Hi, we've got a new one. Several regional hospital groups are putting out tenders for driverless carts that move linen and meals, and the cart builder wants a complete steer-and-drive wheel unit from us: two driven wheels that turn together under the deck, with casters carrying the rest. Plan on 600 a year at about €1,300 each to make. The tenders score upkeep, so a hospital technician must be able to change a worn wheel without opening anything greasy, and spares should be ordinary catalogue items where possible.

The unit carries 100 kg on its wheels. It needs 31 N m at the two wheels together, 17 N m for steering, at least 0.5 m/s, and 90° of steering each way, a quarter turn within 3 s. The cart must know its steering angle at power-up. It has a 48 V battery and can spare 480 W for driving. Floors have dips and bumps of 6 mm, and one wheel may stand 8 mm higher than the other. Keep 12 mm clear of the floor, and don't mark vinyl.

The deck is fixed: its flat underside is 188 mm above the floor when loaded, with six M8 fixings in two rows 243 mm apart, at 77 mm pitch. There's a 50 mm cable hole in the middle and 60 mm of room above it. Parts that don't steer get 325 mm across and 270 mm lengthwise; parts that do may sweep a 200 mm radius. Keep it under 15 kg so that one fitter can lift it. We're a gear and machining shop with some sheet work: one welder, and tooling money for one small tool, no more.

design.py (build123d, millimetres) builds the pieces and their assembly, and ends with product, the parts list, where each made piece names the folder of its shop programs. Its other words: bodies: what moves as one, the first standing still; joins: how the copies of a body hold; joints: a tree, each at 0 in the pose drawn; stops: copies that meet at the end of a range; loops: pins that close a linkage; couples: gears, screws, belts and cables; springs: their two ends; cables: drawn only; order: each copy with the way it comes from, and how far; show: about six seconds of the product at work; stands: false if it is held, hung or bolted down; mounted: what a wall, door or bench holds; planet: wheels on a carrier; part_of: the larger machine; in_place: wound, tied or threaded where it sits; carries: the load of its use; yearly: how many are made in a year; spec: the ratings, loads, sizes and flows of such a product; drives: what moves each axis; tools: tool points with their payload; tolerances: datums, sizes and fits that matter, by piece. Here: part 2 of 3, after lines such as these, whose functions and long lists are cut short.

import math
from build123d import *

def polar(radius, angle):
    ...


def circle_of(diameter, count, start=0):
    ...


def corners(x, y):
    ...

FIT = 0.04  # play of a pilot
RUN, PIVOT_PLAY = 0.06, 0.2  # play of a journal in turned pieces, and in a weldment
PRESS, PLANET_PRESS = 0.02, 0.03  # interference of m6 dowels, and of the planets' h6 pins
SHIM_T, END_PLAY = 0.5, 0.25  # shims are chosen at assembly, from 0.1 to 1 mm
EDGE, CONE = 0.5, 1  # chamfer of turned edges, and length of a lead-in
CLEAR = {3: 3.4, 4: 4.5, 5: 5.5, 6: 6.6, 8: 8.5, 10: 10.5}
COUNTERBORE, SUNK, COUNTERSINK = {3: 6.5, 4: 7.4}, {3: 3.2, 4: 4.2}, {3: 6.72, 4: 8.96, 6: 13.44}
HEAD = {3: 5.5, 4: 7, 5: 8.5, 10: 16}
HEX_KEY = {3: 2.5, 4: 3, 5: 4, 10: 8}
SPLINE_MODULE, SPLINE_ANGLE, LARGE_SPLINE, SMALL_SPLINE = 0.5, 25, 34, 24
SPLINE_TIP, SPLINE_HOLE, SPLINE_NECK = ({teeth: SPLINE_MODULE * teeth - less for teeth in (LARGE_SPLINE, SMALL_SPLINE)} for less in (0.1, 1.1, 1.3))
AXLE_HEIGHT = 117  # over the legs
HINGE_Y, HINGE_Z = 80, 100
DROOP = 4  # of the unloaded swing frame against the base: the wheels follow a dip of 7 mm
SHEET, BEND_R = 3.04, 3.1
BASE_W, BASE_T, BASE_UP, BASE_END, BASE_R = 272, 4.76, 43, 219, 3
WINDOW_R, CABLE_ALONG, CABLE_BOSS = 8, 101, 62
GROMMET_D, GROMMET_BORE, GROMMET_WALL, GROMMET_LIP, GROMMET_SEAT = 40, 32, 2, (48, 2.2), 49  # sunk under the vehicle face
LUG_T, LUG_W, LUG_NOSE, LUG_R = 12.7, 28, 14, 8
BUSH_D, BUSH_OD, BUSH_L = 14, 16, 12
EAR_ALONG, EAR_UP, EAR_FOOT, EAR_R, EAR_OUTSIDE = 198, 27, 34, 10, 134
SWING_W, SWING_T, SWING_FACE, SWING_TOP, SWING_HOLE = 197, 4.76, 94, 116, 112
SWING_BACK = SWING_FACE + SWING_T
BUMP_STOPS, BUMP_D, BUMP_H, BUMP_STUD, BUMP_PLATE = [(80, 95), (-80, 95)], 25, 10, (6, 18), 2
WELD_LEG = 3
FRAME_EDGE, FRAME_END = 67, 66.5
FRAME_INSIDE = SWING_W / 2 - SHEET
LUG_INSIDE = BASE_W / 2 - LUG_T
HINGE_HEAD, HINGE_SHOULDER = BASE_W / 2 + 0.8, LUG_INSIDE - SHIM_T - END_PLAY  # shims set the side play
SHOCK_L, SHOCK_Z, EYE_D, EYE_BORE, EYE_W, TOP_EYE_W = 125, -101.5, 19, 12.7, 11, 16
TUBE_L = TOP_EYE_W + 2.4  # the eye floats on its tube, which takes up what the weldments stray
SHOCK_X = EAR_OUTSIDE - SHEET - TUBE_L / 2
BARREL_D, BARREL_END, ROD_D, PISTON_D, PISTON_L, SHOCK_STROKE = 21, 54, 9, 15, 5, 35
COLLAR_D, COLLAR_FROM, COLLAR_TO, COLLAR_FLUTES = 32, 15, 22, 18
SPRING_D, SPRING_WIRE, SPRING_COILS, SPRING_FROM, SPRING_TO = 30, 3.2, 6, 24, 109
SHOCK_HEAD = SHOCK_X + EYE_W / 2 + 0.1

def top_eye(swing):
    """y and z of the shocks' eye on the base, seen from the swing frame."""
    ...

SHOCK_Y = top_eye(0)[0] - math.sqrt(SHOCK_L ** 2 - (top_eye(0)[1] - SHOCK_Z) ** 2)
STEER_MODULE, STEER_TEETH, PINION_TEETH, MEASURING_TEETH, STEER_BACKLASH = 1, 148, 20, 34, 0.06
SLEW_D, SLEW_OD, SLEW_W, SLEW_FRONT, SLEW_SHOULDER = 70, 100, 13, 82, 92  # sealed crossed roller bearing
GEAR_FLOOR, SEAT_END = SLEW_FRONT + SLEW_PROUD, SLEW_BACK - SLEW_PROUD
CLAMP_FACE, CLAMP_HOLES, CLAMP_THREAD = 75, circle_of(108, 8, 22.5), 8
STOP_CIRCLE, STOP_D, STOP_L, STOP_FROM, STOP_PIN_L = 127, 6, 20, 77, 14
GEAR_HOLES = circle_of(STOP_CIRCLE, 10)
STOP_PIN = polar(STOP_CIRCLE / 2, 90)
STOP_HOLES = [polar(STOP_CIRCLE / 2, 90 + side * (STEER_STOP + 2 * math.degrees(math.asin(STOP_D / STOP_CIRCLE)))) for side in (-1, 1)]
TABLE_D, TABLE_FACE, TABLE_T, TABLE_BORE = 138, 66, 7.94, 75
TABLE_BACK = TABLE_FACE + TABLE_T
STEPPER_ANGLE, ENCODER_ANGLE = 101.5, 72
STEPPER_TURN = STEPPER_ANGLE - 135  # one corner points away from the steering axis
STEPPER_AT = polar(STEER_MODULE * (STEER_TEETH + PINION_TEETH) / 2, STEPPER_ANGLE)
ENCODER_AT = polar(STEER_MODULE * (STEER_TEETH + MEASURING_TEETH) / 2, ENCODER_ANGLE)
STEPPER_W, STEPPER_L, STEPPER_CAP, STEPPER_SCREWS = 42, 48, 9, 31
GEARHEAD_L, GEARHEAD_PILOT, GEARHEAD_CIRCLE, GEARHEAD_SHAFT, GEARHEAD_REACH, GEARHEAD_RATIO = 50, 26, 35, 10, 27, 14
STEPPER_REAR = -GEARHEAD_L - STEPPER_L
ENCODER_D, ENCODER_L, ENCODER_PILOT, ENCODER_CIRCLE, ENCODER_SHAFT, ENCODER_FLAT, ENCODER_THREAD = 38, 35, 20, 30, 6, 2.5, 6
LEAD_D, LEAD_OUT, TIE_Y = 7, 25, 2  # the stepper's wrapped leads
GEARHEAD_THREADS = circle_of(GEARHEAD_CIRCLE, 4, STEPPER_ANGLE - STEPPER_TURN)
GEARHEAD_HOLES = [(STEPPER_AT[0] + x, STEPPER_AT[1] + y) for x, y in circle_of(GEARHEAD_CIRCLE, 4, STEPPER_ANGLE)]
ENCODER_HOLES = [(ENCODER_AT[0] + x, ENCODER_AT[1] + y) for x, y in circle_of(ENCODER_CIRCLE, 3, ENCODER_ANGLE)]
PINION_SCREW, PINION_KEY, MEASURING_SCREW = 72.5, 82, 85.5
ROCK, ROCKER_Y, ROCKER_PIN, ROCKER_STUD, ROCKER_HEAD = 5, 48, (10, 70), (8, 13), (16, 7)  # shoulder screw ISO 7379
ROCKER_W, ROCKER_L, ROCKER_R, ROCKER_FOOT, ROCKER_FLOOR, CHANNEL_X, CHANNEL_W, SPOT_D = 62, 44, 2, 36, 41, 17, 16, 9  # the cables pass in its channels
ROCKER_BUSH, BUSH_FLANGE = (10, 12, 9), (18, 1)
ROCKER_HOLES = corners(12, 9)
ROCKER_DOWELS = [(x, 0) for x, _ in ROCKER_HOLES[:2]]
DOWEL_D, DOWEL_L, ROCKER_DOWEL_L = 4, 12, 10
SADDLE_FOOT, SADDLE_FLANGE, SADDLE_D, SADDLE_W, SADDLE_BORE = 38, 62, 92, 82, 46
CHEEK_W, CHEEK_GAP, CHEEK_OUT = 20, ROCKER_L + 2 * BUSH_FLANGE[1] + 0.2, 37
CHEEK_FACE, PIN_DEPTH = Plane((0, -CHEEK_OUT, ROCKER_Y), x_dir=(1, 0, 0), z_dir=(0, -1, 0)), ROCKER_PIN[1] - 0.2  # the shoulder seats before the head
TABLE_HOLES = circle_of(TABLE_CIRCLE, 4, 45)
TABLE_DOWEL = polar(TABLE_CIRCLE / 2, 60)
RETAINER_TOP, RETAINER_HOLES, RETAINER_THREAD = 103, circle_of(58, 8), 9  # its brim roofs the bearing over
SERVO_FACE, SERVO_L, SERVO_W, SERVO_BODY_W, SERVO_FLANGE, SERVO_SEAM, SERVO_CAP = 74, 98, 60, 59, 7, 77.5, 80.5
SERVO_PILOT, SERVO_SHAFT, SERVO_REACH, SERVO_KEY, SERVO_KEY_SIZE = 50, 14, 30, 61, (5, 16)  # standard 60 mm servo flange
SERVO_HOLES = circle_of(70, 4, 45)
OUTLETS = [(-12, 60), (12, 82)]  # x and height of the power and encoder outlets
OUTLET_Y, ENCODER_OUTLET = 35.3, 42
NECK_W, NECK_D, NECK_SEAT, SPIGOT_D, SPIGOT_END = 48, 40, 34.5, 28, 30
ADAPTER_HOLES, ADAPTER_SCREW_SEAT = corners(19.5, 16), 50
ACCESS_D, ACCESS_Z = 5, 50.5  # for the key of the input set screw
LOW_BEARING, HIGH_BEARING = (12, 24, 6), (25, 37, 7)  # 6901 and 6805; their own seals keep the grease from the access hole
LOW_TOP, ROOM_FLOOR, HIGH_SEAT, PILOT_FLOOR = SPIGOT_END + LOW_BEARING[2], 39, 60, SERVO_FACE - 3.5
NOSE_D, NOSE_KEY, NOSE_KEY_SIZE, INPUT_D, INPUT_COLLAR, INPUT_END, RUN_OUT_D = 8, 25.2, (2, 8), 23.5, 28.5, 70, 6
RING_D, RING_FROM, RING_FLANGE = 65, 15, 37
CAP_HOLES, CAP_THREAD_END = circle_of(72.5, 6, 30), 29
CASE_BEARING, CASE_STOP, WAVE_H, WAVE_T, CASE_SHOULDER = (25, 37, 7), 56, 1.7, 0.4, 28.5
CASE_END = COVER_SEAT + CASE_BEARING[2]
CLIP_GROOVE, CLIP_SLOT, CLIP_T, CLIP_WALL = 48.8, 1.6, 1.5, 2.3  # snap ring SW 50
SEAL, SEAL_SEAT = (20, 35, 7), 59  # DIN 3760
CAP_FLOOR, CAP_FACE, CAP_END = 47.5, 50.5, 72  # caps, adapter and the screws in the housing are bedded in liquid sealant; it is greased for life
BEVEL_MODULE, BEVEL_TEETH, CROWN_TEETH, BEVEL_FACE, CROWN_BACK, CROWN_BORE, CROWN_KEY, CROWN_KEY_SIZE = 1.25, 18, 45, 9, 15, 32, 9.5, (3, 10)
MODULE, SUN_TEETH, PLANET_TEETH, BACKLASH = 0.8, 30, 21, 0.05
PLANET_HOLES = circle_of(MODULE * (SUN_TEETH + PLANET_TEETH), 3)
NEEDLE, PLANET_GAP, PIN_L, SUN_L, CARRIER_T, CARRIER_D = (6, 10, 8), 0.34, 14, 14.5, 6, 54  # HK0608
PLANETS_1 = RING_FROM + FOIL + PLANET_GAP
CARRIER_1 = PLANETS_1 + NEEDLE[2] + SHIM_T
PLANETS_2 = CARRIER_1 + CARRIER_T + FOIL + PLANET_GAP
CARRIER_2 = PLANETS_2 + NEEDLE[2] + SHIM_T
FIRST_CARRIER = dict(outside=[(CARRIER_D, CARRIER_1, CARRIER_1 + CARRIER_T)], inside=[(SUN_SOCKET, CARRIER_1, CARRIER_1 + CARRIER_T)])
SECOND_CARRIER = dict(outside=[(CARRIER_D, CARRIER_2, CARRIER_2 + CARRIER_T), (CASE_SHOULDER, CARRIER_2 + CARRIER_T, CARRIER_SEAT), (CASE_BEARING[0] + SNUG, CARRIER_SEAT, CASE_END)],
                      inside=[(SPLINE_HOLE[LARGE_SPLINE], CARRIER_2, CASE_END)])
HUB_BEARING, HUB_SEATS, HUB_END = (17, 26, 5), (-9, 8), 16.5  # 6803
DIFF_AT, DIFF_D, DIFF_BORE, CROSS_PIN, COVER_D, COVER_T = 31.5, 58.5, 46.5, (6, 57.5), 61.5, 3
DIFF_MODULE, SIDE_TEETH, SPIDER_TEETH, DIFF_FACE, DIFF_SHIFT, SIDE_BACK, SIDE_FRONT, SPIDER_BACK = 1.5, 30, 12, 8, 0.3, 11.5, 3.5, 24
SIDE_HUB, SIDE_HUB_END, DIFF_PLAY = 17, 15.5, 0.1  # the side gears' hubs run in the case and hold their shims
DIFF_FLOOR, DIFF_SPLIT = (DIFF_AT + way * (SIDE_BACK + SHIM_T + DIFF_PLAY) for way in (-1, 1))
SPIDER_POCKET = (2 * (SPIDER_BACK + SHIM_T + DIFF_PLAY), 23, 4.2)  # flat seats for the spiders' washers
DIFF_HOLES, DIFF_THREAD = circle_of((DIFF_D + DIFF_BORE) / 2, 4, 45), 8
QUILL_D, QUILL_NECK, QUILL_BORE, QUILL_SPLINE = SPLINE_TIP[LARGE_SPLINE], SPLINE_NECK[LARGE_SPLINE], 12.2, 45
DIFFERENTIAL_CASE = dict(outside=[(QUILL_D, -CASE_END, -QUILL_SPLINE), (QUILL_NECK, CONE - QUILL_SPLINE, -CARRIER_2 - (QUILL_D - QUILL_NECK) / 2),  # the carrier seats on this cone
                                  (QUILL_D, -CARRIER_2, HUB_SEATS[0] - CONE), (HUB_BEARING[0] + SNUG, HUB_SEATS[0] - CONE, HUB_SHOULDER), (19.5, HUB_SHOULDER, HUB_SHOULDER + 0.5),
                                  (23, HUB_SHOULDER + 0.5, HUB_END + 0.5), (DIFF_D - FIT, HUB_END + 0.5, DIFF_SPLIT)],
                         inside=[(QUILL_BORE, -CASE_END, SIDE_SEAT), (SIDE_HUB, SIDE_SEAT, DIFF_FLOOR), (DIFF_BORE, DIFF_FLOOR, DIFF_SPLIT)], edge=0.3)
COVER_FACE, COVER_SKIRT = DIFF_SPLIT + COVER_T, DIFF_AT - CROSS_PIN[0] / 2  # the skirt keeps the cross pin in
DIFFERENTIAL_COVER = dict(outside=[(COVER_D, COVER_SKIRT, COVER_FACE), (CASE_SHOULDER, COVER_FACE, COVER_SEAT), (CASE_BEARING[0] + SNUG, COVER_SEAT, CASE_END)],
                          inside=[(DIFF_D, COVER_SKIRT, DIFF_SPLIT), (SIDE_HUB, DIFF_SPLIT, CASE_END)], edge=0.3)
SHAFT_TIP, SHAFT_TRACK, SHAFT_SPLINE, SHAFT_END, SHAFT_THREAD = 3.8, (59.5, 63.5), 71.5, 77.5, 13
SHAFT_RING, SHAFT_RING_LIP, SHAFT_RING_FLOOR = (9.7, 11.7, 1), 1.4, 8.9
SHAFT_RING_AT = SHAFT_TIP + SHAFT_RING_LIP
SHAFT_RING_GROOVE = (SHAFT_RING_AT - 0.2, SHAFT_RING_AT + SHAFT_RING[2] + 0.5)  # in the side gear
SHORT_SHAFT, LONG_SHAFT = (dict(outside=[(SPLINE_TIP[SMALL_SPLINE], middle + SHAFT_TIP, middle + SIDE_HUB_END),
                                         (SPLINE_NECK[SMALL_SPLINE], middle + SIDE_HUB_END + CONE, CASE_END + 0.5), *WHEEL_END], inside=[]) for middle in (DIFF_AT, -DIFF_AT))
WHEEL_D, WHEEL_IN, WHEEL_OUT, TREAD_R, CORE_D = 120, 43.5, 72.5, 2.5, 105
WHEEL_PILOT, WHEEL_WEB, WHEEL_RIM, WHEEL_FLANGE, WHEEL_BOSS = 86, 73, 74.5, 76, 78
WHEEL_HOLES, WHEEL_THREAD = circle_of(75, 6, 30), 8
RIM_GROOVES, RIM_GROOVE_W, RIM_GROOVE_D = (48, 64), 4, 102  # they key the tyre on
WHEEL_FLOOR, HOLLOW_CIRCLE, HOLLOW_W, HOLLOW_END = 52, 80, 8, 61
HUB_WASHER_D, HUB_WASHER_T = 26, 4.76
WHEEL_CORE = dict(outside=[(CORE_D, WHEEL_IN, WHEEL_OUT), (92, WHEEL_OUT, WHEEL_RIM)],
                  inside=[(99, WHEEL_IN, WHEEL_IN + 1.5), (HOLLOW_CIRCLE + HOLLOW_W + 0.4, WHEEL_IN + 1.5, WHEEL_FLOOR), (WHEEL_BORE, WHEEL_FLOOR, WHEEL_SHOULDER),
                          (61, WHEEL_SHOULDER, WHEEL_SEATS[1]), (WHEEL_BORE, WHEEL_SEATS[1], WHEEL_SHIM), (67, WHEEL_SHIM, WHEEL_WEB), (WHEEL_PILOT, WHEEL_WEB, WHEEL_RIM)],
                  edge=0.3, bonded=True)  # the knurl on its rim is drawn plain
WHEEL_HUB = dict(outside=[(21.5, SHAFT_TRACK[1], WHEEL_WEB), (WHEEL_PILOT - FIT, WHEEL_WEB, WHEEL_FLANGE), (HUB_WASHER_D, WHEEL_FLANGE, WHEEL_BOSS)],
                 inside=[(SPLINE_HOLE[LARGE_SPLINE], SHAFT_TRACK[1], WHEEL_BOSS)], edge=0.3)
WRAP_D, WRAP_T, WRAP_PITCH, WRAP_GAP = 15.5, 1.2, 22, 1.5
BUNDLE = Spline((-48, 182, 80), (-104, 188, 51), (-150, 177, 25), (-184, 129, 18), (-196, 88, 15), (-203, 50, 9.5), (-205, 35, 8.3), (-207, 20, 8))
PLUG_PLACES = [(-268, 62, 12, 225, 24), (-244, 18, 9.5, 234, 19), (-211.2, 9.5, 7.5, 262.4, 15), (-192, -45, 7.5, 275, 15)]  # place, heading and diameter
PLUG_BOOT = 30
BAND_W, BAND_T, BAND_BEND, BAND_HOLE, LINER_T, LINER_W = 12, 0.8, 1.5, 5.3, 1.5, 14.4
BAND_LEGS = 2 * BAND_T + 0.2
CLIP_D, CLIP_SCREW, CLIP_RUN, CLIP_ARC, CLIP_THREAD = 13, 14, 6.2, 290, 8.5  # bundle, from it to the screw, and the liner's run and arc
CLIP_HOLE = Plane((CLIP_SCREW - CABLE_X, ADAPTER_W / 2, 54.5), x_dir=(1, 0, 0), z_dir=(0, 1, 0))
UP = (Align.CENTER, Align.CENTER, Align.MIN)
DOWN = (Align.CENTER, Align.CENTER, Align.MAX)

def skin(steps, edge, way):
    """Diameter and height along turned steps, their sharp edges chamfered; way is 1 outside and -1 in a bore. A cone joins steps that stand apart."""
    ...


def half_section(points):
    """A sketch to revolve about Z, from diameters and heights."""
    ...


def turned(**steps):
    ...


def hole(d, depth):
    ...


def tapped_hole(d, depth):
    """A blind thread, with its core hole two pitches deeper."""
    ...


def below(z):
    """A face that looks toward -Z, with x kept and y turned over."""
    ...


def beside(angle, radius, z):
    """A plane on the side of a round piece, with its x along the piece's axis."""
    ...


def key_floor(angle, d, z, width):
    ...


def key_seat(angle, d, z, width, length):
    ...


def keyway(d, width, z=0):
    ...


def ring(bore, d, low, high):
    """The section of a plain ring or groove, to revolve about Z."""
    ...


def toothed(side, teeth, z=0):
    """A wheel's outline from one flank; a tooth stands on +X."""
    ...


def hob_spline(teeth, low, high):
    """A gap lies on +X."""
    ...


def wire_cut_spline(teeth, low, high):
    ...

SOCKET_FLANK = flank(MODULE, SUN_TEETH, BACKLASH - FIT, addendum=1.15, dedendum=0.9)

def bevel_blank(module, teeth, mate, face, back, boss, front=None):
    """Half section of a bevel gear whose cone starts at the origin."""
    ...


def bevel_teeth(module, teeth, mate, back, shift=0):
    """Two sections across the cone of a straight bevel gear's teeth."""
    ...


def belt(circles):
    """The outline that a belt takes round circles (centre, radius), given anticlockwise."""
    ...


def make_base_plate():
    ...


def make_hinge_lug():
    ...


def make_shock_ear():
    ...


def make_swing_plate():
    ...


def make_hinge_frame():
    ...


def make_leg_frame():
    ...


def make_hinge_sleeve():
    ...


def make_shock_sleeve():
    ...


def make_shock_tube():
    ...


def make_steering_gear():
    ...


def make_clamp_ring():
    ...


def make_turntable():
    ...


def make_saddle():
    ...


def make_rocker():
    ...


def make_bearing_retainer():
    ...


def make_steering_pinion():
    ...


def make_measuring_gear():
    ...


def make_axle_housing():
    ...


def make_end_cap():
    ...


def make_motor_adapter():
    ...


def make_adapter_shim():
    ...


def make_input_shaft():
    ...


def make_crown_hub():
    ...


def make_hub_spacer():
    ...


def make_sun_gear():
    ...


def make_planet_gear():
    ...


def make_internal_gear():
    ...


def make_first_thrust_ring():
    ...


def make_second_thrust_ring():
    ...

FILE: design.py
def make_first_carrier():
    with BuildPart() as carrier:
        revolve(turned(**FIRST_CARRIER), Axis.Z)
        extrude(toothed(SOCKET_FLANK, SUN_TEETH, CARRIER_1), CARRIER_T, dir=(0, 0, 1), mode=Mode.SUBTRACT)
        with Locations(PLANET_HOLES):
            Hole((NEEDLE[0] - PLANET_PRESS) / 2)
    return carrier.part


def make_second_carrier():
    with BuildPart() as carrier:
        revolve(turned(**SECOND_CARRIER), Axis.Z)
        wire_cut_spline(LARGE_SPLINE, CARRIER_2, CASE_END)
        with Locations(PLANET_HOLES):
            Hole((NEEDLE[0] - PLANET_PRESS) / 2)
    return carrier.part


def make_differential_case():
    with BuildPart() as case:
        revolve(turned(**DIFFERENTIAL_CASE), Axis.Z)
        hob_spline(LARGE_SPLINE, -CASE_END, CONE - QUILL_SPLINE)
        with BuildSketch(Plane.XY.offset(DIFF_FLOOR)):
            RectangleRounded(*SPIDER_POCKET)
        extrude(amount=DIFF_SPLIT - DIFF_FLOOR, mode=Mode.SUBTRACT)
        with Locations(beside(0, DIFF_D, DIFF_AT)):
            hole(CROSS_PIN[0], 2 * DIFF_D)
        with Locations((0, 0, DIFF_SPLIT)), Locations(DIFF_HOLES):
            tapped_hole(3, DIFF_THREAD)
    return case.part


def make_differential_cover():
    with BuildPart() as cover:
        revolve(turned(**DIFFERENTIAL_COVER), Axis.Z)
        with Locations((0, 0, COVER_FACE)), Locations(DIFF_HOLES):
            CounterSinkHole(CLEAR[3] / 2, COUNTERSINK[3] / 2, COVER_T, 90)
    return cover.part


def half_shaft(steps):
    _, tip, spline_end = steps["outside"][0]
    with BuildPart() as shaft:
        revolve(turned(**steps), Axis.Z)
        hob_spline(SMALL_SPLINE, tip, spline_end + CONE)
        groove = tip + SHAFT_RING_LIP
        revolve(ring(SHAFT_RING_FLOOR, SPLINE_TIP[SMALL_SPLINE] + 1, groove, groove + SHAFT_RING[2] + 0.1), Axis.Z, mode=Mode.SUBTRACT)
        hob_spline(LARGE_SPLINE, SHAFT_SPLINE - CONE, SHAFT_END)
        with Locations((0, 0, SHAFT_END)):
            tapped_hole(6, SHAFT_THREAD)
    return shaft.part


def make_short_half_shaft():
    return half_shaft(SHORT_SHAFT)


def make_long_half_shaft():
    return half_shaft(LONG_SHAFT)


def make_wheel_hub():
    with BuildPart() as hub:
        revolve(turned(**WHEEL_HUB), Axis.Z)
        wire_cut_spline(LARGE_SPLINE, SHAFT_TRACK[1], WHEEL_BOSS)
        with Locations((0, 0, WHEEL_FLANGE)), Locations(WHEEL_HOLES):
            CounterSinkHole(CLEAR[4] / 2, COUNTERSINK[4] / 2, counter_sink_angle=90)
    return hub.part


def make_hub_washer():
    with BuildPart() as washer:
        Cylinder(HUB_WASHER_D / 2, HUB_WASHER_T, align=UP)
        with Locations((0, 0, HUB_WASHER_T)):
            CounterSinkHole(CLEAR[6] / 2, COUNTERSINK[6] / 2, counter_sink_angle=90)
    return washer.part


def make_wheel_core():
    with BuildPart() as core:
        revolve(turned(**WHEEL_CORE), Axis.Z)
        for z in RIM_GROOVES:
            revolve(ring(RIM_GROOVE_D, CORE_D, z, z + RIM_GROOVE_W), Axis.Z, mode=Mode.SUBTRACT)
        revolve(ring(HOLLOW_CIRCLE - HOLLOW_W, HOLLOW_CIRCLE + HOLLOW_W, WHEEL_FLOOR, HOLLOW_END), Axis.Z, mode=Mode.SUBTRACT)
        with Locations((0, 0, WHEEL_WEB)), Locations(WHEEL_HOLES):
            tapped_hole(4, WHEEL_THREAD)
    return core.part


def make_tyre():
    with BuildPart() as tyre:
        with BuildSketch(Plane.XZ) as section:
            with Locations((CORE_D / 2, WHEEL_IN)):
                Rectangle((WHEEL_D - CORE_D) / 2, WHEEL_OUT - WHEEL_IN, align=Align.MIN)
            fillet(section.vertices().group_by(Axis.X)[-1], TREAD_R)
        revolve(axis=Axis.Z)
        for z in RIM_GROOVES:
            revolve(ring(RIM_GROOVE_D, CORE_D, z, z + RIM_GROOVE_W), Axis.Z)
    return tyre.part


# ---------------------------------------------------------------- bought: bevel gears
def make_bevel_pinion():
    with BuildPart() as pinion:
        loft(bevel_teeth(BEVEL_MODULE, BEVEL_TEETH, CROWN_TEETH, SPIGOT_END), ruled=True)
        revolve(bevel_blank(BEVEL_MODULE, BEVEL_TEETH, CROWN_TEETH, BEVEL_FACE, SPIGOT_END, 15), Axis.Z, mode=Mode.INTERSECT)
        Hole(NOSE_D / 2, SPIGOT_END)
        extrude(keyway(NOSE_D, 2), amount=SPIGOT_END, mode=Mode.SUBTRACT)
    return pinion.part


def make_crown_wheel():
    with BuildPart() as crown:
        loft(bevel_teeth(BEVEL_MODULE, CROWN_TEETH, BEVEL_TEETH, CROWN_BACK), ruled=True)
        revolve(bevel_blank(BEVEL_MODULE, CROWN_TEETH, BEVEL_TEETH, BEVEL_FACE, CROWN_BACK, 54), Axis.Z, mode=Mode.INTERSECT)
        Hole(CROWN_BORE / 2, CROWN_BACK)
        extrude(keyway(CROWN_BORE, 3), amount=CROWN_BACK, mode=Mode.SUBTRACT)
    return crown.part


def make_side_gear():
    with BuildPart() as gear:
        loft(bevel_teeth(DIFF_MODULE, SIDE_TEETH, SPIDER_TEETH, SIDE_BACK, -DIFF_SHIFT), ruled=True)
        Cylinder(SIDE_HUB / 2, SIDE_BACK, align=UP)
        revolve(bevel_blank(DIFF_MODULE, SIDE_TEETH, SPIDER_TEETH, DIFF_FACE, SIDE_BACK, 43.2, SIDE_FRONT), Axis.Z, mode=Mode.INTERSECT)
        revolve(half_section([(0, SIDE_BACK), *skin([(SIDE_HUB - RUN, SIDE_BACK - EDGE, SIDE_HUB_END)], EDGE, 1)[1:], (0, SIDE_HUB_END)]), Axis.Z)
        wire_cut_spline(SMALL_SPLINE, 0, SIDE_HUB_END)
        revolve(ring(SHAFT_RING[0], SHAFT_RING[1], *SHAFT_RING_GROOVE), Axis.Z, mode=Mode.SUBTRACT)
        revolve(half_section([(SHAFT_RING[0], SIDE_HUB_END - 2.4), (SHAFT_RING[1] + 0.8, SIDE_HUB_END), (SHAFT_RING[0], SIDE_HUB_END)]), Axis.Z, mode=Mode.SUBTRACT)  # this cone closes the spring ring
    return gear.part


def make_spider_gear():
    with BuildPart() as gear:
        loft(bevel_teeth(DIFF_MODULE, SPIDER_TEETH, SIDE_TEETH, SPIDER_BACK, DIFF_SHIFT), ruled=True)
        revolve(bevel_blank(DIFF_MODULE, SPIDER_TEETH, SIDE_TEETH, DIFF_FACE, SPIDER_BACK, 14), Axis.Z, mode=Mode.INTERSECT)
        Hole((CROSS_PIN[0] + RUN) / 2, DIFF_BORE)
    return gear.part


# ---------------------------------------------------------------- bought: motors and encoder, each with its mounting face on z = 0
def servo_section(z):
    screw = SERVO_HOLES[0][0]
    with BuildSketch(Plane.XY.offset(z)) as body:
        Rectangle(SERVO_BODY_W, SERVO_BODY_W)
        with Locations(corners(screw + 5, screw + 5)):  # flutes for the flange screws
            RectangleRounded(20.6, 20.6, 5.3, mode=Mode.SUBTRACT)
        with PolarLocations(SERVO_BODY_W / 2, 4), Locations((0, -screw), (0, screw)):  # a step runs beside each flute
            Rectangle(2.4, 14.6, mode=Mode.SUBTRACT)
        fillet([v for v in body.vertices() if max(abs(v.X), abs(v.Y)) > SERVO_BODY_W / 2 - 1.3], 0.55)
    return body.sketch


def servo_outlet(x, z):
    with BuildPart() as outlet:
        with Locations((x, SERVO_BODY_W / 2 - 1, z)):
            Box(14, OUTLET_Y + 7 - SERVO_BODY_W / 2, 13, align=(Align.CENTER, Align.MIN, Align.MIN))
        fillet(outlet.edges().filter_by(Axis.Z).group_by(Axis.Y)[-1], 4)
    return outlet.part


def make_servo():
    with BuildPart() as servo:
        with BuildSketch():
            RectangleRounded(SERVO_W, SERVO_W, 5)
            with Locations(SERVO_HOLES):
                Circle(CLEAR[5] / 2, mode=Mode.SUBTRACT)
        extrude(amount=SERVO_FLANGE)
        Cylinder((SERVO_PILOT - FIT) / 2, 3, align=DOWN)
        extrude(servo_section(SERVO_FLANGE), amount=SERVO_SEAM - SERVO_FLANGE)
        add(servo_outlet(*OUTLETS[0]))
        with Locations((0, 0, 20)):
            hole(SERVO_SHAFT + 0.1, 25)
    return servo.part


def make_servo_end_shield():
    with BuildPart() as shield:
        extrude(servo_section(SERVO_SEAM), amount=SERVO_CAP - SERVO_SEAM)
    return shield.part


def make_servo_encoder_cap():
    with BuildPart() as cap:
        extrude(servo_section(SERVO_CAP), amount=SERVO_L - SERVO_CAP)
        chamfer(cap.faces().sort_by(Axis.Z)[0].edges(), 0.4)
        with BuildSketch(Plane.XY.offset(SERVO_L)):
            with Locations(corners(29, 18.5)):
                RectangleRounded(11.6, 11.6, 2.8)
        extrude(amount=-3.6, mode=Mode.SUBTRACT)
        with Locations((0, 0, SERVO_L - 3.6)), Locations(corners(26.3, 15.8)):  # its screws
            add(make_cap_screw_head(4.5, 3, 2))
        add(servo_outlet(*OUTLETS[1]))
    return cap.part


def make_servo_shaft():
    with BuildPart() as shaft:
        revolve(turned(outside=[(SERVO_SHAFT - 0.02, -SERVO_REACH, 19.9)], inside=[]), Axis.Z)
        extrude(key_seat(90, SERVO_SHAFT, SERVO_KEY - SERVO_FACE, *SERVO_KEY_SIZE), amount=5, mode=Mode.SUBTRACT)
    return shaft.part


def stepper_section(corner, z):
    with BuildSketch(Plane.XY.offset(z)) as section:
        Rectangle(STEPPER_W, STEPPER_W)
        chamfer(section.vertices(), corner)
        fillet(section.vertices(), 2)
    return section.sketch


def make_gearhead():
    with BuildPart() as head:
        extrude(stepper_section(4, -GEARHEAD_L), amount=14)
        revolve(turned(outside=[(STEPPER_W - 0.4, 13 - GEARHEAD_L, 0), (GEARHEAD_PILOT - FIT, 0, 2)], inside=[]), Axis.Z)
        with Locations(GEARHEAD_THREADS):
            hole(4, 10)
        with Locations((0, 0, 2)):
            hole(GEARHEAD_SHAFT + 0.1, 20)
    return head.part


def make_gearhead_shaft():
    with BuildPart() as shaft:
        revolve(turned(outside=[(GEARHEAD_SHAFT - 0.02, -17.9, GEARHEAD_REACH)], inside=[]), Axis.Z)
        extrude(key_seat(0, GEARHEAD_SHAFT, PINION_KEY - TABLE_FACE, 3, 16), amount=3, mode=Mode.SUBTRACT)
    return shaft.part


def make_stepper_front_cap():
    with BuildPart() as cap:
        extrude(stepper_section(4, -GEARHEAD_L), amount=-STEPPER_CAP)
    return cap.part


def make_stepper():
    with BuildPart() as stack:
        extrude(stepper_section(6.5, STEPPER_REAR + STEPPER_CAP), amount=STEPPER_L - 2 * STEPPER_CAP)
    return stack.part


def make_stepper_rear_cap():
    with BuildPart() as cap:
        extrude(stepper_section(4, STEPPER_REAR), amount=STEPPER_CAP)
        chamfer(cap.faces().sort_by(Axis.Z)[0].edges(), 0.5)
        with Locations(below(STEPPER_REAR)), Locations(corners(STEPPER_SCREWS / 2, STEPPER_SCREWS / 2)):  # cross-head tie screws
            hole(6.4, 2.4)
            with Locations((0, 0, -2.4)):
                Cone(2.8, 2.2, 2.2, align=UP)
            with PolarLocations(0, 2, 20, 180):
                Box(3.2, 0.8, 1.4, align=DOWN, mode=Mode.SUBTRACT)
        with Locations((STEPPER_W / 2, 0, STEPPER_REAR + 3)):  # lead outlet
            Box(3, 10, 4)
    return cap.part


def make_encoder():
    with BuildPart() as encoder:
        revolve(turned(outside=[(ENCODER_D, -ENCODER_L, 0), (ENCODER_PILOT - FIT, 0, 3)], inside=[], edge=0.8), Axis.Z)
        with Locations(beside(180, ENCODER_D / 2 - 1, ENCODER_OUTLET - TABLE_FACE)):  # cable outlet
            Cylinder(4.5, 6, align=UP)
        with Locations(circle_of(ENCODER_CIRCLE, 3)):
            hole(3, ENCODER_THREAD)
        with Locations((0, 0, 3)):
            hole(ENCODER_SHAFT + 0.1, 15)
    return encoder.part


def make_encoder_shaft():
    with BuildPart() as shaft:
        revolve(turned(outside=[(ENCODER_SHAFT - 0.02, -11.9, 23)], inside=[], edge=0.3), Axis.Z)
        with Locations((ENCODER_FLAT, 0, 11)):
            Box(2, ENCODER_SHAFT, 13, align=(Align.MIN, Align.CENTER, Align.MIN), mode=Mode.SUBTRACT)
    return shaft.part


# ---------------------------------------------------------------- bought: shock absorber
def shock_eye(width, z):
    with BuildPart() as eye:
        with Locations(Plane.YZ * Pos(0, z)):
            Cylinder(EYE_D / 2, width)
        fillet(eye.edges().filter_by(GeomType.CIRCLE), 2.4)
    return eye.part


def ball_eye():
    with BuildPart() as eye:
        with Locations(Plane.YZ):
            Sphere(EYE_D / 2)
            Cylinder(EYE_D, EYE_W, mode=Mode.INTERSECT)
    return eye.part


def make_shock_body():
    top = BARREL_END - 3
    with BuildPart() as body:
        revolve(half_section([(0, 9), (15, 9), (BARREL_D, 12), (BARREL_D, BARREL_END - 10), (BARREL_D - 2, BARREL_END - 9),
                              (BARREL_D - 2, BARREL_END - 1), (BARREL_D - 4, BARREL_END), (0, BARREL_END)]), Axis.Z)
        with BuildSketch():
            RectangleRounded(EYE_W - 1, 14, 4)
        extrude(amount=11)
        add(ball_eye())
        with BuildSketch(Plane.XZ):  # thread of the collar
            with Locations([(BARREL_D / 2, SPRING_FROM + 1.5 * k) for k in range(1, 13)]):
                RegularPolygon(0.6, 4)
        revolve(axis=Axis.Z, mode=Mode.SUBTRACT)
        with Locations(Plane.YZ):
            Hole(EYE_BORE / 2)
        with Locations((0, 0, top)):
            hole(PISTON_D + RUN, PISTON_L + SHOCK_STROKE)
        with Locations((0, 0, BARREL_END)):
            hole(ROD_D + RUN, 3)
    return body.part

def make_shock_rod():
    top = BARREL_END - 3
    with BuildPart() as rod:
        revolve(turned(outside=[(PISTON_D, top - PISTON_L, top), (ROD_D, top, SPRING_TO - 16), (16, SPRING_TO - 16, SPRING_TO - 2), (23, SPRING_TO - 2, SPRING_TO),
                                (SPRING_D + 1, SPRING_TO, SPRING_TO + 3.5), (15, SPRING_TO + 3.5, SHOCK_L - 7)], inside=[]), Axis.Z)
        add(shock_eye(TOP_EYE_W, SHOCK_L))
        with Locations(Plane.YZ * Pos(0, SHOCK_L)):
            Hole(EYE_BORE / 2)
    return rod.part


def make_shock_collar():
    with BuildPart() as collar:
        revolve(turned(outside=[(COLLAR_D, COLLAR_FROM, COLLAR_TO), (SPRING_D, COLLAR_TO, SPRING_FROM)], inside=[(BARREL_D, COLLAR_FROM, SPRING_FROM)]), Axis.Z)
        with Locations((0, 0, COLLAR_TO)), PolarLocations(COLLAR_D / 2 + 1.3, COLLAR_FLUTES):
            hole(5, COLLAR_TO - COLLAR_FROM)
    return collar.part


def make_shock_spring():
    length, turns, closed = SPRING_TO - SPRING_FROM, SPRING_COILS + 2, SPRING_WIRE + 0.15
    pitch = (length - 2 * closed) / SPRING_COILS

    def height(t):
        return closed * t + (pitch - closed) * min(max(t - 1, 0), SPRING_COILS)

    with BuildPart() as spring:
        with BuildLine() as coil:
            Spline([(*polar((SPRING_D - SPRING_WIRE) / 2, 30 * k), height(k / 12)) for k in range(1, 12 * turns)])
        with BuildSketch(Plane(coil.line @ 0, z_dir=coil.line % 0)):
            Circle(SPRING_WIRE / 2)
        sweep(is_frenet=True)
        Cylinder(SPRING_D, length, align=UP, mode=Mode.INTERSECT)  # ground ends
    return spring.part


# ---------------------------------------------------------------- bought: standard parts
def make_cap_screw_head(d, height, key):
    with BuildPart() as head:
        Cylinder(d / 2, height, align=UP)
        chamfer(head.edges().sort_by(Axis.Z)[-1], height / 11)
        with BuildSketch(Plane.XY.offset(height)):
            RegularPolygon(key / 2, 6, major_radius=False)
        extrude(amount=-0.55 * height, mode=Mode.SUBTRACT)
    return head.part


def shank(d, length):
    tip = min(0.12 * d, 0.6)
    return half_section([(0, 0), (d, 0), (d, tip - length), (d - 2 * tip, -length), (0, -length)])


def make_cap_screw(d, length, knurled=False):
    with BuildPart() as screw:
        add(make_cap_screw_head(HEAD[d], d, HEX_KEY[d]))
        if knurled:
            with BuildSketch(Plane.XY.offset(d / 6)):
                with PolarLocations(HEAD[d] / 2 + 0.4, 4 * d + 4):
                    Circle(0.45)
            extrude(amount=d, mode=Mode.SUBTRACT)
        revolve(shank(d, length), Axis.Z)
    return screw.part


def make_shoulder_screw():
    """Its shoulder's end is at z = 0."""
    (d, length), (stud, reach) = ROCKER_PIN, ROCKER_STUD
    with BuildPart() as screw:
        revolve(turned(outside=[(stud, -reach, -2.8), (6.25, -2.8, 0), (d - 0.03, 0, length)], inside=[], edge=0.6), Axis.Z)
        with Locations((0, 0, length)):
            add(make_cap_screw_head(*ROCKER_HEAD, 5))
    return screw.part


def make_countersunk_screw(d, length, key):
    with BuildPart() as screw:
        Cone(d / 2, COUNTERSINK[d] / 2, (COUNTERSINK[d] - d) / 2, align=DOWN)
        revolve(shank(d, length), Axis.Z)
        with BuildSketch():
            RegularPolygon(key / 2, 6, major_radius=False)
        extrude(amount=-0.35 * d, mode=Mode.SUBTRACT)
    return screw.part


def make_set_screw(d, length):
    with BuildPart() as screw:
        revolve(shank(d, length), Axis.Z)
        with BuildSketch():
            RegularPolygon(d / 4, 6, major_radius=False)
        extrude(amount=-d / 2, mode=Mode.SUBTRACT)
    return screw.part


def make_nut(d, across, height):
    with BuildPart() as nut:
        with BuildSketch():
            RegularPolygon(across / 2, 6, major_radius=False)
        extrude(amount=height)
        cut = across / 14
        revolve(half_section([(0, 0), (across - 0.2, 0), (1.2 * across, cut), (1.2 * across, height - cut), (across - 0.2, height), (0, height)]), Axis.Z, mode=Mode.INTERSECT)
        if d:
            Hole(d / 2)
    return nut.part


def make_lock_nut():
    with BuildPart() as nut:
        add(make_nut(0, 10, 5.2))
        Cylinder(4.7, 7, align=UP)
        fillet(nut.edges().sort_by(Axis.Z)[-1], 0.7)
        Hole(BUMP_STUD[0] / 2)
    return nut.part


def make_hex_bolt(d, length, across, height):
    with BuildPart() as bolt:
        add(make_nut(0, across, height))
        revolve(shank(d, length), Axis.Z)
    return bolt.part


def make_washer(bore, d, thickness, split=False):
    with BuildPart() as washer:
        Cylinder(d / 2, thickness, align=UP)
        Hole(bore / 2)
        if split:
            with Locations(Location((d / 2, 0, thickness / 2), (30, 0, 0))):
                Box(d - bore + 1, 0.5, 4 * thickness, mode=Mode.SUBTRACT)
    return washer.part


def make_pin(d, length):
    with BuildPart() as pin:
        revolve(turned(outside=[(d, 0, length)], inside=[], edge=d / 12), Axis.Z)
    return pin.part


def make_key(width, length):
    with BuildPart() as key:
        with BuildSketch():
            SlotOverall(length, width)
        extrude(amount=width)
        chamfer(key.edges().group_by(Axis.Z)[0] + key.edges().group_by(Axis.Z)[-1], 0.06 * width)
    return key.part


def make_bearing_ring(size, outer, split=0.33):
    """One ring of a rolling bearing; the row of balls or rollers is a ridge on the inner one."""
    bore, od, width = size
    gap, ridge, c = bore + split * (od - bore) + (0.1 if outer else -0.1), 0.2 * width, 0.3
    track = [(gap, 0), (gap, width / 2 - ridge), (gap + 2 * ridge, width / 2), (gap, width / 2 + ridge), (gap, width)]
    seat, way = (od, -1) if outer else (bore, 1)
    with BuildPart() as ring:
        revolve(half_section([*track, (seat + 2 * way * c, width), (seat, width - c), (seat, c), (seat + 2 * way * c, 0)]), Axis.Z)
    return ring.part


def make_needle_cup():
    bore, od, width = NEEDLE
    with BuildPart() as cup:
        Cylinder(od / 2, width, align=UP)
        fillet(cup.edges().filter_by(GeomType.CIRCLE), 0.4)
        with Locations((0, 0, width - 0.5)):
            hole(od - 1, width - 1)
        Hole(bore / 2 + 0.3)
    return cup.part


def make_needles():
    bore, od, width = NEEDLE
    with BuildPart() as needles:
        with Locations((0, 0, width / 2)):
            Cylinder(bore / 2 + 1.1, width - 1.2)
            Hole(bore / 2 + 0.45)
            with PolarLocations(bore / 2 + 0.75, 12):
                Cylinder(0.74, width - 2.2)
    return needles.part


def make_shaft_seal():
    """Its open side is at z = 0."""
    bore, od, width = SEAL
    with BuildPart() as seal:
        revolve(half_section([(od - 1, width), (od, width - 0.7), (od, 0.7), (od - 1, 0), (od - 3, 0), (od - 3.4, 5), (bore + 4.2, 5), (bore + 3.6, 4),
                              (bore + 5.6, 2.4), (bore + 4.2, 0.4), (bore + 3.2, 0.4), (bore, 2), (bore + 2.9, 5), (bore + 3.1, width)]), Axis.Z)
    return seal.part


def make_circlip():
    with BuildPart() as clip:
        with BuildSketch():
            Circle(CLIP_GROOVE / 2 + CLIP_WALL)
            Circle(CLIP_GROOVE / 2, mode=Mode.SUBTRACT)
            with Locations((0, -CLIP_GROOVE / 2)):  # its ends are cut aslant, for the pliers
                Trapezoid(8, 4 * CLIP_WALL, 70, mode=Mode.SUBTRACT)
        extrude(amount=CLIP_T)
    return clip.part


def make_shaft_ring():
    """Its round wire is drawn with eight sides."""
    bore, d, wire = SHAFT_RING
    with BuildPart() as snap:
        revolve(turned(outside=[(d, 0, wire)], inside=[(bore, 0, wire)], edge=0.3), Axis.Z)
        Box(d, 3, 4 * wire, align=(Align.MIN, Align.CENTER, Align.CENTER), mode=Mode.SUBTRACT)
    return snap.part


def make_wave_washer():
    wave = (WAVE_H - WAVE_T) / 2
    rims = [Edge.make_spline([(*polar(d / 2, a), wave + polar(wave, 3 * a)[0]) for a in range(0, 360, 10)], periodic=True) for d in (31, CASE_BEARING[1] - 0.4)]
    with BuildPart() as washer:
        extrude(Face.make_surface_from_curves(*rims), amount=WAVE_T, dir=(0, 0, 1))
    return washer.part


def make_bush():
    with BuildPart() as bush:
        revolve(turned(outside=[(BUSH_OD, 0, BUSH_L)], inside=[(BUSH_D, 0, BUSH_L)], edge=0.25), Axis.Z)
    return bush.part


def make_flanged_bush():
    """Its flange lies on z = 0."""
    (bore, od, length), (flange, wall) = ROCKER_BUSH, BUSH_FLANGE
    with BuildPart() as bush:
        revolve(turned(outside=[(od, wall - length, 0), (flange, 0, wall)], inside=[(bore, wall - length, wall)], edge=0.25), Axis.Z)
    return bush.part


def make_grommet():
    lip, high = GROMMET_LIP
    with BuildPart() as grommet:
        revolve(turned(outside=[(lip, -high, 0), (GROMMET_D, 0, GROMMET_WALL), (lip, GROMMET_WALL, GROMMET_WALL + high)],
                       inside=[(GROMMET_BORE, -high, GROMMET_WALL + high)], edge=0.8), Axis.Z)
    return grommet.part


def make_bump_stud():
    with BuildPart() as stud:
        Cylinder(BUMP_D / 2 - 1, BUMP_PLATE, align=UP)
        revolve(shank(*BUMP_STUD), Axis.Z)
    return stud.part


def make_bump_rubber():
    with BuildPart() as rubber:
        Cone(BUMP_D / 2, BUMP_D / 2 - 2, BUMP_H, align=UP)
        fillet(rubber.edges().group_by(Axis.Z)[-1], 1.5)
        Cylinder(BUMP_D / 2 - 1, BUMP_PLATE, align=UP, mode=Mode.SUBTRACT)
    return rubber.part


def make_weld_bead(length):
    """A rippled fillet in the corner between x = 0 and z = 0, centred along y."""
    ripples = round(length / WELD_LEG)
    with BuildPart() as bead:
        with BuildSketch():
            with BuildLine():
                for k in range(ripples):
                    low, high = (length * ((k + end) / ripples - 0.5) for end in (0, 1))
                    ThreePointArc((WELD_LEG - 0.4, low), (WELD_LEG, (low + high) / 2), (WELD_LEG - 0.4, high))
                Polyline((WELD_LEG - 0.4, length / 2), (0, length / 2), (0, -length / 2), (WELD_LEG - 0.4, -length / 2))
            make_face()
        revolve(axis=Axis.Y, revolution_arc=-90)
    return bead.part


def make_cable_tie():
    """Round the stepper and its leads."""
    a, b = STEPPER_W / 2 - 2, STEPPER_W / 2 - 7.33
    posts = [((LEAD_OUT, 0), LEAD_D / 2)] + [(p, 2) for p in ((b, a), (-b, a), (-a, b), (-a, -b), (-b, -a), (b, -a))]
    posts = posts[:1] + [((a, b), 2)] + posts[1:] + [((a, -b), 2)]
    with BuildPart() as tie:
        extrude(belt([(p, r + 1.2) for p, r in posts]), amount=1.8, both=True)
        with Locations((0, -STEPPER_W / 2 - 2.5)):
            Box(6, 4, 6)
        extrude(belt(posts), amount=4, both=True, mode=Mode.SUBTRACT)
    return tie.part


def make_clip_band():
    """The band of a P-clip lies on z = 0, with its bundle along y and its screw toward +x."""
    loop, bend, end = CLIP_D / 2 + LINER_T + BAND_T / 2, BAND_BEND + BAND_T / 2, CLIP_SCREW + BAND_W / 2
    middle, upper = loop + BAND_T / 2, BAND_LEGS - BAND_T / 2
    fall = math.degrees(math.asin((middle - upper - bend) / (loop + bend)))
    knee = polar(loop + bend, fall)[0]
    with BuildPart() as band:
        with BuildLine(Plane.XZ) as path:
            Line((end, BAND_T / 2), (0, BAND_T / 2))
            CenterArc((0, middle), loop, -90, -270 - fall)
            CenterArc((knee, upper + bend), bend, 180 - fall, 90 + fall)
            Line((knee, upper), (end, upper))
        with BuildSketch(Plane((end, 0, BAND_T / 2), x_dir=(0, 1, 0), z_dir=(-1, 0, 0))):
            Rectangle(BAND_W, BAND_T)
        sweep(path=path.line)
        with Locations((CLIP_SCREW, 0)):
            Hole(BAND_HOLE / 2)
        fillet(band.edges().filter_by(Axis.Z).group_by(Axis.X)[-1], 0.4 * BAND_W)
    return band.part


def make_clip_liner():
    with BuildPart() as liner:
        with BuildSketch(Plane.YZ) as section:
            Rectangle(LINER_W, BAND_T + LINER_T, align=(Align.CENTER, Align.MIN))
            Rectangle(BAND_W + 0.1, BAND_T + 0.05, align=(Align.CENTER, Align.MIN), mode=Mode.SUBTRACT)
        extrude(amount=CLIP_RUN)
        revolve(section.sketch, Axis((0, 0, CLIP_D / 2 + LINER_T + BAND_T), (0, 1, 0)), CLIP_ARC)
    return liner.part


def make_spiral_wrap():
    """A band wound round the two steering cables, where they lie behind the base."""
    steps = round(12 * BUNDLE.length / WRAP_PITCH)
    with BuildPart() as wrap:
        for k in range(6, steps - 5):
            at, along = BUNDLE @ (k / steps), BUNDLE % (k / steps)
            out = along.cross(Vector(0, 0, 1)).normalized().rotate(Axis((0, 0, 0), along), 30 * k)
            with BuildSketch(Plane(at + out * (WRAP_D - WRAP_T) / 2, x_dir=along, z_dir=along.cross(out))):
                Rectangle(WRAP_PITCH - WRAP_GAP, WRAP_T)
        loft()
    return wrap.part


def make_plug(d, pins):
    """A keyed round plug with a screwed ring; its cable enters through a boot below z = 0."""
    with BuildPart() as plug:
        revolve(turned(outside=[(d / 2, -PLUG_BOOT, 0), (d - 5, 0, 9), (d - 2, 9, 28), (d, 28, 40), (d - 6, 40, 44)], inside=[]), Axis.Z)
        with Locations((0, 0, 44)):
            with PolarLocations(d / 4 - 1, pins):
                hole(1.6, 8)
            with Locations((0, d / 2 - 3)):
                Box(2, 1.6, 4, align=DOWN)
    return plug.part


# ---------------------------------------------------------------- places
MIDDLE = Pos(0, 0, AXLE_HEIGHT)
RIGHT = MIDDLE * Plane.YZ.location  # z runs out along the axle, x toward the vehicle
LEFT = RIGHT * Rot(180, 0, 0)
SIDES = (RIGHT, LEFT)
PLAN = MIDDLE * Rot(-90, 0, 0)  # z runs toward the vehicle, y toward the legs
BASE = MIDDLE * Pos(0, HINGE_Y, HINGE_Z) * Rot(DROOP - 90, 0, 0)
FLIP = Rot(180, 0, 0)
STEPPER = PLAN * Pos(*STEPPER_AT, TABLE_FACE) * Rot(0, 0, STEPPER_TURN)
ENCODER = PLAN * Pos(*ENCODER_AT, TABLE_FACE) * Rot(0, 0, ENCODER_ANGLE)
HINGES, LOW_EYES, TOP_EYES = ([Pos(0, y, z) * side for side in SIDES] for y, z in ((HINGE_Y, HINGE_Z), (SHOCK_Y, SHOCK_Z), top_eye(0)))
SHOCK_WAY = Vector(0, top_eye(0)[0] - SHOCK_Y, top_eye(0)[1] - SHOCK_Z).normalized()
SHOCKS = [MIDDLE * Plane((x, SHOCK_Y, SHOCK_Z), x_dir=(1, 0, 0), z_dir=SHOCK_WAY).location for x in (SHOCK_X, -SHOCK_X)]
SPIDERS = [RIGHT * Plane((0, 0, DIFF_AT), x_dir=(0, 1, 0), z_dir=(way, 0, 0)).location * Rot(0, 0, 180 / SPIDER_TEETH) for way in (1, -1)]
SIDE_GEARS = [RIGHT * Pos(0, 0, DIFF_AT), LEFT * Pos(0, 0, -DIFF_AT)]
PLANETS = [LEFT * Pos(x, y, z) * Rot(0, 0, 120 * k) for z in (PLANETS_1, PLANETS_2) for k, (x, y) in enumerate(PLANET_HOLES)]


def in_mesh(at, angle, teeth):
    """A pinion's place, turned so that its teeth stand in the steering gear's gaps."""
    return PLAN * Pos(*at) * Rot(0, 0, angle + 180 + (180 + STEER_TEETH * angle) % 360 / teeth)


PINION = in_mesh(STEPPER_AT, STEPPER_ANGLE, PINION_TEETH)
MEASURING = in_mesh(ENCODER_AT, ENCODER_ANGLE, MEASURING_TEETH)
ROCKER_AXIS = MIDDLE * Pos(0, ROCKER_Y)
CLIP = MIDDLE * CLIP_HOLE.location * Pos(-CLIP_SCREW, 0)
PLUGS = [Plane((x, y, z), x_dir=(0, 0, 1), z_dir=(*polar(1, heading), 0)).location for x, y, z, heading, _ in PLUG_PLACES]
BUMPS = [PLAN * Pos(x, y, SWING_BACK) for x, y in BUMP_STOPS]
FRAME_WELD_L = SWING_TOP - FRAME_END - 2 * SHEET - BEND_R
LUG_WELDS = [BASE * Rot(0, 0, turn) * Pos(LUG_INSIDE, 0, BASE_UP) * Rot(0, 180, 0) for turn in (0, 180)]
FRAME_WELDS = [PLAN * Pos(0, -FRAME_END - FRAME_WELD_L / 2) * Rot(0, 0, turn) * Pos(FRAME_INSIDE, 0, SWING_FACE) * Rot(0, 180, 0) for turn in (0, 180)]


def at_height(z):
    return Pos(0, 0, z)


if __name__ == "__main__":
    m4x12, m4x20, m5x12 = make_cap_screw(4, 12), make_cap_screw(4, 20), make_cap_screw(5, 12)
    m4x10, m4x16, flat_m4 = make_cap_screw(4, 10), make_cap_screw(4, 16), make_countersunk_screw(4, 10, 2.5)
    lug, ear, planet, sun, side_gear, spider = make_hinge_lug(), make_shock_ear(), make_planet_gear(), make_sun_gear(), make_side_gear(), make_spider_gear()
    needle_cup, needles, spring, planet_washer = make_needle_cup(), make_needles(), make_shock_spring(), make_washer(NEEDLE[0], 12, SHIM_T)
    assembly = Compound(children=[
        BASE * at_height(BASE_UP) * make_base_plate(),  # Base plate-1
        *[BASE * Plane.YZ.location * at_height(x) * lug for x in (LUG_INSIDE, -BASE_W / 2)],  # Hinge lug
        *[BASE * Plane.YZ.location * Pos(EAR_ALONG, EAR_UP, x + z) * ear for x in (SHOCK_X, -SHOCK_X) for z in (TUBE_L / 2, -TUBE_L / 2 - SHEET)],  # Shock ear
        *[place * make_weld_bead(LUG_W) for place in LUG_WELDS],  # Lug weld bead
        *[place * at_height(LUG_INSIDE + (LUG_T - BUSH_L) / 2) * make_bush() for place in HINGES],  # Hinge bush
        BASE * Pos(0, CABLE_ALONG, BASE_UP) * make_grommet(),  # Grommet-1
        PLAN * at_height(SWING_FACE) * make_swing_plate(),  # Swing plate-1
        PLAN * make_hinge_frame(),  # Hinge frame-1
        PLAN * make_leg_frame(),  # Leg frame-1
        *[place * make_weld_bead(FRAME_WELD_L) for place in FRAME_WELDS],  # Frame weld bead
        *[place * make_bump_stud() for place in BUMPS],  # Bump stop stud
        *[place * make_bump_rubber() for place in BUMPS],  # Bump stop rubber
        *[place * at_height(-SWING_T) * FLIP * make_lock_nut() for place in BUMPS],  # Bump stop nut
        *[place * make_hinge_sleeve() for place in HINGES],  # Hinge sleeve
        *[place * at_height(LUG_INSIDE - SHIM_T) * make_washer(BUSH_D, 20, SHIM_T) for place in HINGES],  # Hinge shim
        *[place * at_height(HINGE_HEAD) * make_cap_screw(10, 60, knurled=True) for place in HINGES],  # Hinge screw
        *[place * at_height(FRAME_INSIDE) * FLIP * make_washer(10.5, 18, 1.6) for place in HINGES],  # Hinge washer
        *[place * at_height(FRAME_INSIDE - 1.6) * Rot(0, 180, 0) * make_washer(10.2, 18.1, 2.2, split=True) for place in HINGES],  # Hinge spring washer
        *[place * at_height(FRAME_INSIDE - 3.8) * FLIP * make_nut(10, 16, 8.4) for place in HINGES],  # Hinge nut
        *[place * make_shock_body() for place in SHOCKS],  # Shock body
        *[place * make_shock_rod() for place in SHOCKS],  # Shock rod
        *[place * make_shock_collar() for place in SHOCKS],  # Shock collar
        *[place * at_height(SPRING_FROM) * spring for place in SHOCKS],  # Shock spring
        *[place * make_shock_sleeve() for place in LOW_EYES],  # Shock sleeve
        *[place * at_height(SHOCK_HEAD) * make_cap_screw(10, 40, knurled=True) for place in LOW_EYES],  # Shock screw, thread lock
        *[place * at_height(FRAME_INSIDE) * FLIP * Rot(0, 0, 30) * make_nut(10, 16, 5) for place in LOW_EYES],  # Shock nut
        *[place * at_height(SHOCK_X) * make_shock_tube() for place in TOP_EYES],  # Shock tube
        *[place * at_height(EAR_OUTSIDE) * make_hex_bolt(8, 30, 13, 5.3) for place in TOP_EYES],  # Ear bolt, thread lock
        *[place * at_height(SHOCK_X - TUBE_L / 2 - SHEET) * FLIP * make_nut(8, 13, 4) for place in TOP_EYES],  # Ear nut
        PLAN * make_steering_gear(),  # Steering gear-1
        *[PLAN * Pos(x, y, SWING_BACK) * m5x12 for x, y in GEAR_HOLES],  # Gear screw, thread lock
        *[PLAN * Pos(x, y, STOP_FROM) * make_pin(STOP_D, STOP_L) for x, y in STOP_HOLES],  # Stop dowel
        PLAN * at_height(SLEW_FRONT) * make_bearing_ring((SLEW_D, SLEW_OD, SLEW_W), True, 0.47),  # Steering bearing outer ring-1
        PLAN * at_height(SLEW_FRONT) * make_bearing_ring((SLEW_D, SLEW_OD, SLEW_W), False, 0.47),  # Steering bearing inner ring-1
        PLAN * make_clamp_ring(),  # Clamp ring-1
        *[PLAN * Pos(x, y, CLAMP_FACE + SUNK[4]) * FLIP * m4x10 for x, y in CLAMP_HOLES],  # Clamp screw, thread lock
        PLAN * make_bearing_retainer(),  # Bearing retainer-1
        *[PLAN * Pos(x, y, RETAINER_TOP - SUNK[4]) * m4x12 for x, y in RETAINER_HOLES],  # Retainer screw, thread lock
        PLAN * make_saddle(),  # Saddle-1
        PLAN * make_rocker(),  # Rocker-1
        *[ROCKER_AXIS * Rot(turn, 0, 0) * at_height(ROCKER_L / 2) * make_flanged_bush() for turn in (0, 180)],  # Rocker bush
        ROCKER_AXIS * at_height(CHEEK_OUT - PIN_DEPTH) * make_shoulder_screw(),  # Rocker pin, thread lock-1
        *[PLAN * Pos(x, y, ROCKER_FLOOR) * m5x12 for x, y in ROCKER_HOLES],  # Rocker screw, thread lock
        *[PLAN * Pos(x, y, ROCKER_FLOOR - ROCKER_DOWEL_L) * make_pin(DOWEL_D, ROCKER_DOWEL_L) for x, y in ROCKER_DOWELS],  # Rocker dowel
        PLAN * at_height(TABLE_FACE) * make_turntable(),  # Turntable-1
        *[PLAN * Pos(x, y, SADDLE_FLANGE) * FLIP * m4x12 for x, y in TABLE_HOLES],  # Turntable screw, thread lock
        PLAN * Pos(*TABLE_DOWEL, SADDLE_FLANGE) * make_pin(DOWEL_D, DOWEL_L),  # Turntable dowel-1
        PLAN * Pos(*STOP_PIN, GEAR_FLOOR - 1 - STOP_PIN_L) * make_pin(STOP_D, STOP_PIN_L),  # Stop pin-1
        STEPPER * make_stepper(),  # Steering stepper-1
        STEPPER * make_stepper_front_cap(),  # Stepper front cap-1
        STEPPER * make_stepper_rear_cap(),  # Stepper rear cap-1
        STEPPER * make_gearhead(),  # Steering gearhead-1
        PINION * at_height(TABLE_FACE) * make_gearhead_shaft(),  # Gearhead shaft-1
        *[PLAN * Pos(x, y, TABLE_BACK - SUNK[4]) * m4x12 for x, y in GEARHEAD_HOLES],  # Gearhead screw, thread lock
        STEPPER * at_height(TIE_Y - TABLE_FACE) * make_cable_tie(),  # Cable tie-1
        PINION * make_steering_pinion(),  # Steering pinion-1
        PINION * key_floor(0, GEARHEAD_SHAFT, PINION_KEY, 3).location * make_key(3, 16),  # Pinion key-1
        PINION * beside(180, GEARHEAD_SHAFT / 2 + 3, PINION_SCREW).location * make_set_screw(3, 3),  # Pinion set screw, thread lock-1
        ENCODER * make_encoder(),  # Steering encoder-1
        MEASURING * at_height(TABLE_FACE) * make_encoder_shaft(),  # Encoder shaft-1
        *[PLAN * Pos(x, y, TABLE_BACK - SUNK[3]) * make_cap_screw(3, 10) for x, y in ENCODER_HOLES],  # Encoder screw, thread lock
        MEASURING * make_measuring_gear(),  # Measuring gear-1
        MEASURING * beside(0, ENCODER_FLAT + 3, MEASURING_SCREW).location * make_set_screw(3, 3),  # Measuring gear set screw, thread lock-1
        RIGHT * make_axle_housing(),  # Axle housing-1
        *[side * make_end_cap() for side in SIDES],  # End cap
        *[side * Pos(x, y, CAP_FACE - SUNK[4]) * m4x16 for side in SIDES for x, y in CAP_HOLES],  # End cap screw, thread lock
        MIDDLE * make_motor_adapter(),  # Motor adapter-1
        MIDDLE * at_height(NECK_SEAT) * make_adapter_shim(),  # Adapter shim-1
        *[MIDDLE * Pos(x, y, ADAPTER_SCREW_SEAT) * m4x20 for x, y in ADAPTER_HOLES],  # Adapter screw, thread lock
        MIDDLE * at_height(SERVO_FACE) * make_servo(),  # Servo motor-1
        MIDDLE * at_height(SERVO_FACE) * make_servo_end_shield(),  # Servo end shield-1
        MIDDLE * at_height(SERVO_FACE) * make_servo_encoder_cap(),  # Servo encoder cap-1
        MIDDLE * at_height(SERVO_FACE) * make_servo_shaft(),  # Servo shaft-1
        MIDDLE * key_floor(90, SERVO_SHAFT, SERVO_KEY, 5).location * make_key(*SERVO_KEY_SIZE),  # Servo key-1
        *[MIDDLE * Pos(x, y, SERVO_FACE + SERVO_FLANGE) * make_washer(5.1, 8.8, 1.6, split=True) for x, y in SERVO_HOLES],  # Servo spring washer
        *[MIDDLE * Pos(x, y, SERVO_FACE + SERVO_FLANGE + 1.6) * make_cap_screw(5, 16, knurled=True) for x, y in SERVO_HOLES],  # Servo screw
        MIDDLE * Rot(0, 0, 90) * make_input_shaft(),  # Input shaft-1
        MIDDLE * beside(-90, SERVO_SHAFT / 2 + 5, ACCESS_Z).location * make_set_screw(4, 5),  # Input set screw, thread lock-1
        MIDDLE * at_height(SPIGOT_END) * make_bearing_ring(LOW_BEARING, True),  # Pinion bearing outer ring-1
        MIDDLE * at_height(SPIGOT_END) * make_bearing_ring(LOW_BEARING, False),  # Pinion bearing inner ring-1
        MIDDLE * at_height(HIGH_SEAT) * make_bearing_ring(HIGH_BEARING, True),  # Input bearing outer ring-1
        MIDDLE * at_height(HIGH_SEAT) * make_bearing_ring(HIGH_BEARING, False),  # Input bearing inner ring-1
        MIDDLE * Rot(0, 0, 90) * make_bevel_pinion(),  # Bevel pinion-1
        MIDDLE * key_floor(90, NOSE_D, NOSE_KEY, 2).location * make_key(*NOSE_KEY_SIZE),  # Bevel pinion key-1
        RIGHT * Rot(0, 0, 90) * make_crown_wheel(),  # Crown wheel-1
        RIGHT * key_floor(90, CROWN_BORE, CROWN_KEY, 3).location * make_key(*CROWN_KEY_SIZE),  # Crown key-1
        RIGHT * make_crown_hub(),  # Crown hub-1
        RIGHT * make_hub_spacer(),  # Hub spacer-1
        *[RIGHT * at_height(z) * make_bearing_ring(HUB_BEARING, True) for z in HUB_SEATS],  # Hub bearing outer ring
        *[RIGHT * at_height(z) * make_bearing_ring(HUB_BEARING, False) for z in HUB_SEATS],  # Hub bearing inner ring
        LEFT * make_internal_gear(),  # Internal gear-1
        LEFT * at_height(RING_FROM) * make_first_thrust_ring(),  # First thrust ring-1
        LEFT * at_height(CARRIER_1 + CARRIER_T) * make_second_thrust_ring(),  # Second thrust ring-1
        *[LEFT * at_height(z + NEEDLE[2] - SUN_L) * sun for z in (PLANETS_1, PLANETS_2)],  # Sun gear
        *[place * planet for place in PLANETS],  # Planet gear
        *[place * needle_cup for place in PLANETS],  # Planet bearing cup
        *[place * needles for place in PLANETS],  # Planet bearing needles
        *[place * make_pin(NEEDLE[0], PIN_L) for place in PLANETS],  # Planet pin
        *[place * at_height(NEEDLE[2]) * planet_washer for place in PLANETS],  # Planet washer
        LEFT * make_first_carrier(),  # First carrier-1
        LEFT * make_second_carrier(),  # Second carrier-1
        RIGHT * make_differential_case(),  # Differential case-1
        RIGHT * make_differential_cover(),  # Differential cover-1
        *[RIGHT * Pos(x, y, COVER_FACE) * make_countersunk_screw(3, 10, 2) for x, y in DIFF_HOLES],  # Differential screw, thread lock
        SPIDERS[0] * at_height(-CROSS_PIN[1] / 2) * make_pin(*CROSS_PIN),  # Cross pin-1
        *[place * spider for place in SPIDERS],  # Spider gear
        *[place * at_height(SPIDER_BACK + DIFF_PLAY) * planet_washer for place in SPIDERS],  # Spider washer
        *[place * at_height(SHAFT_RING_AT) * make_shaft_ring() for place in SIDE_GEARS],  # Shaft ring
        *[place * side_gear for place in SIDE_GEARS],  # Side gear
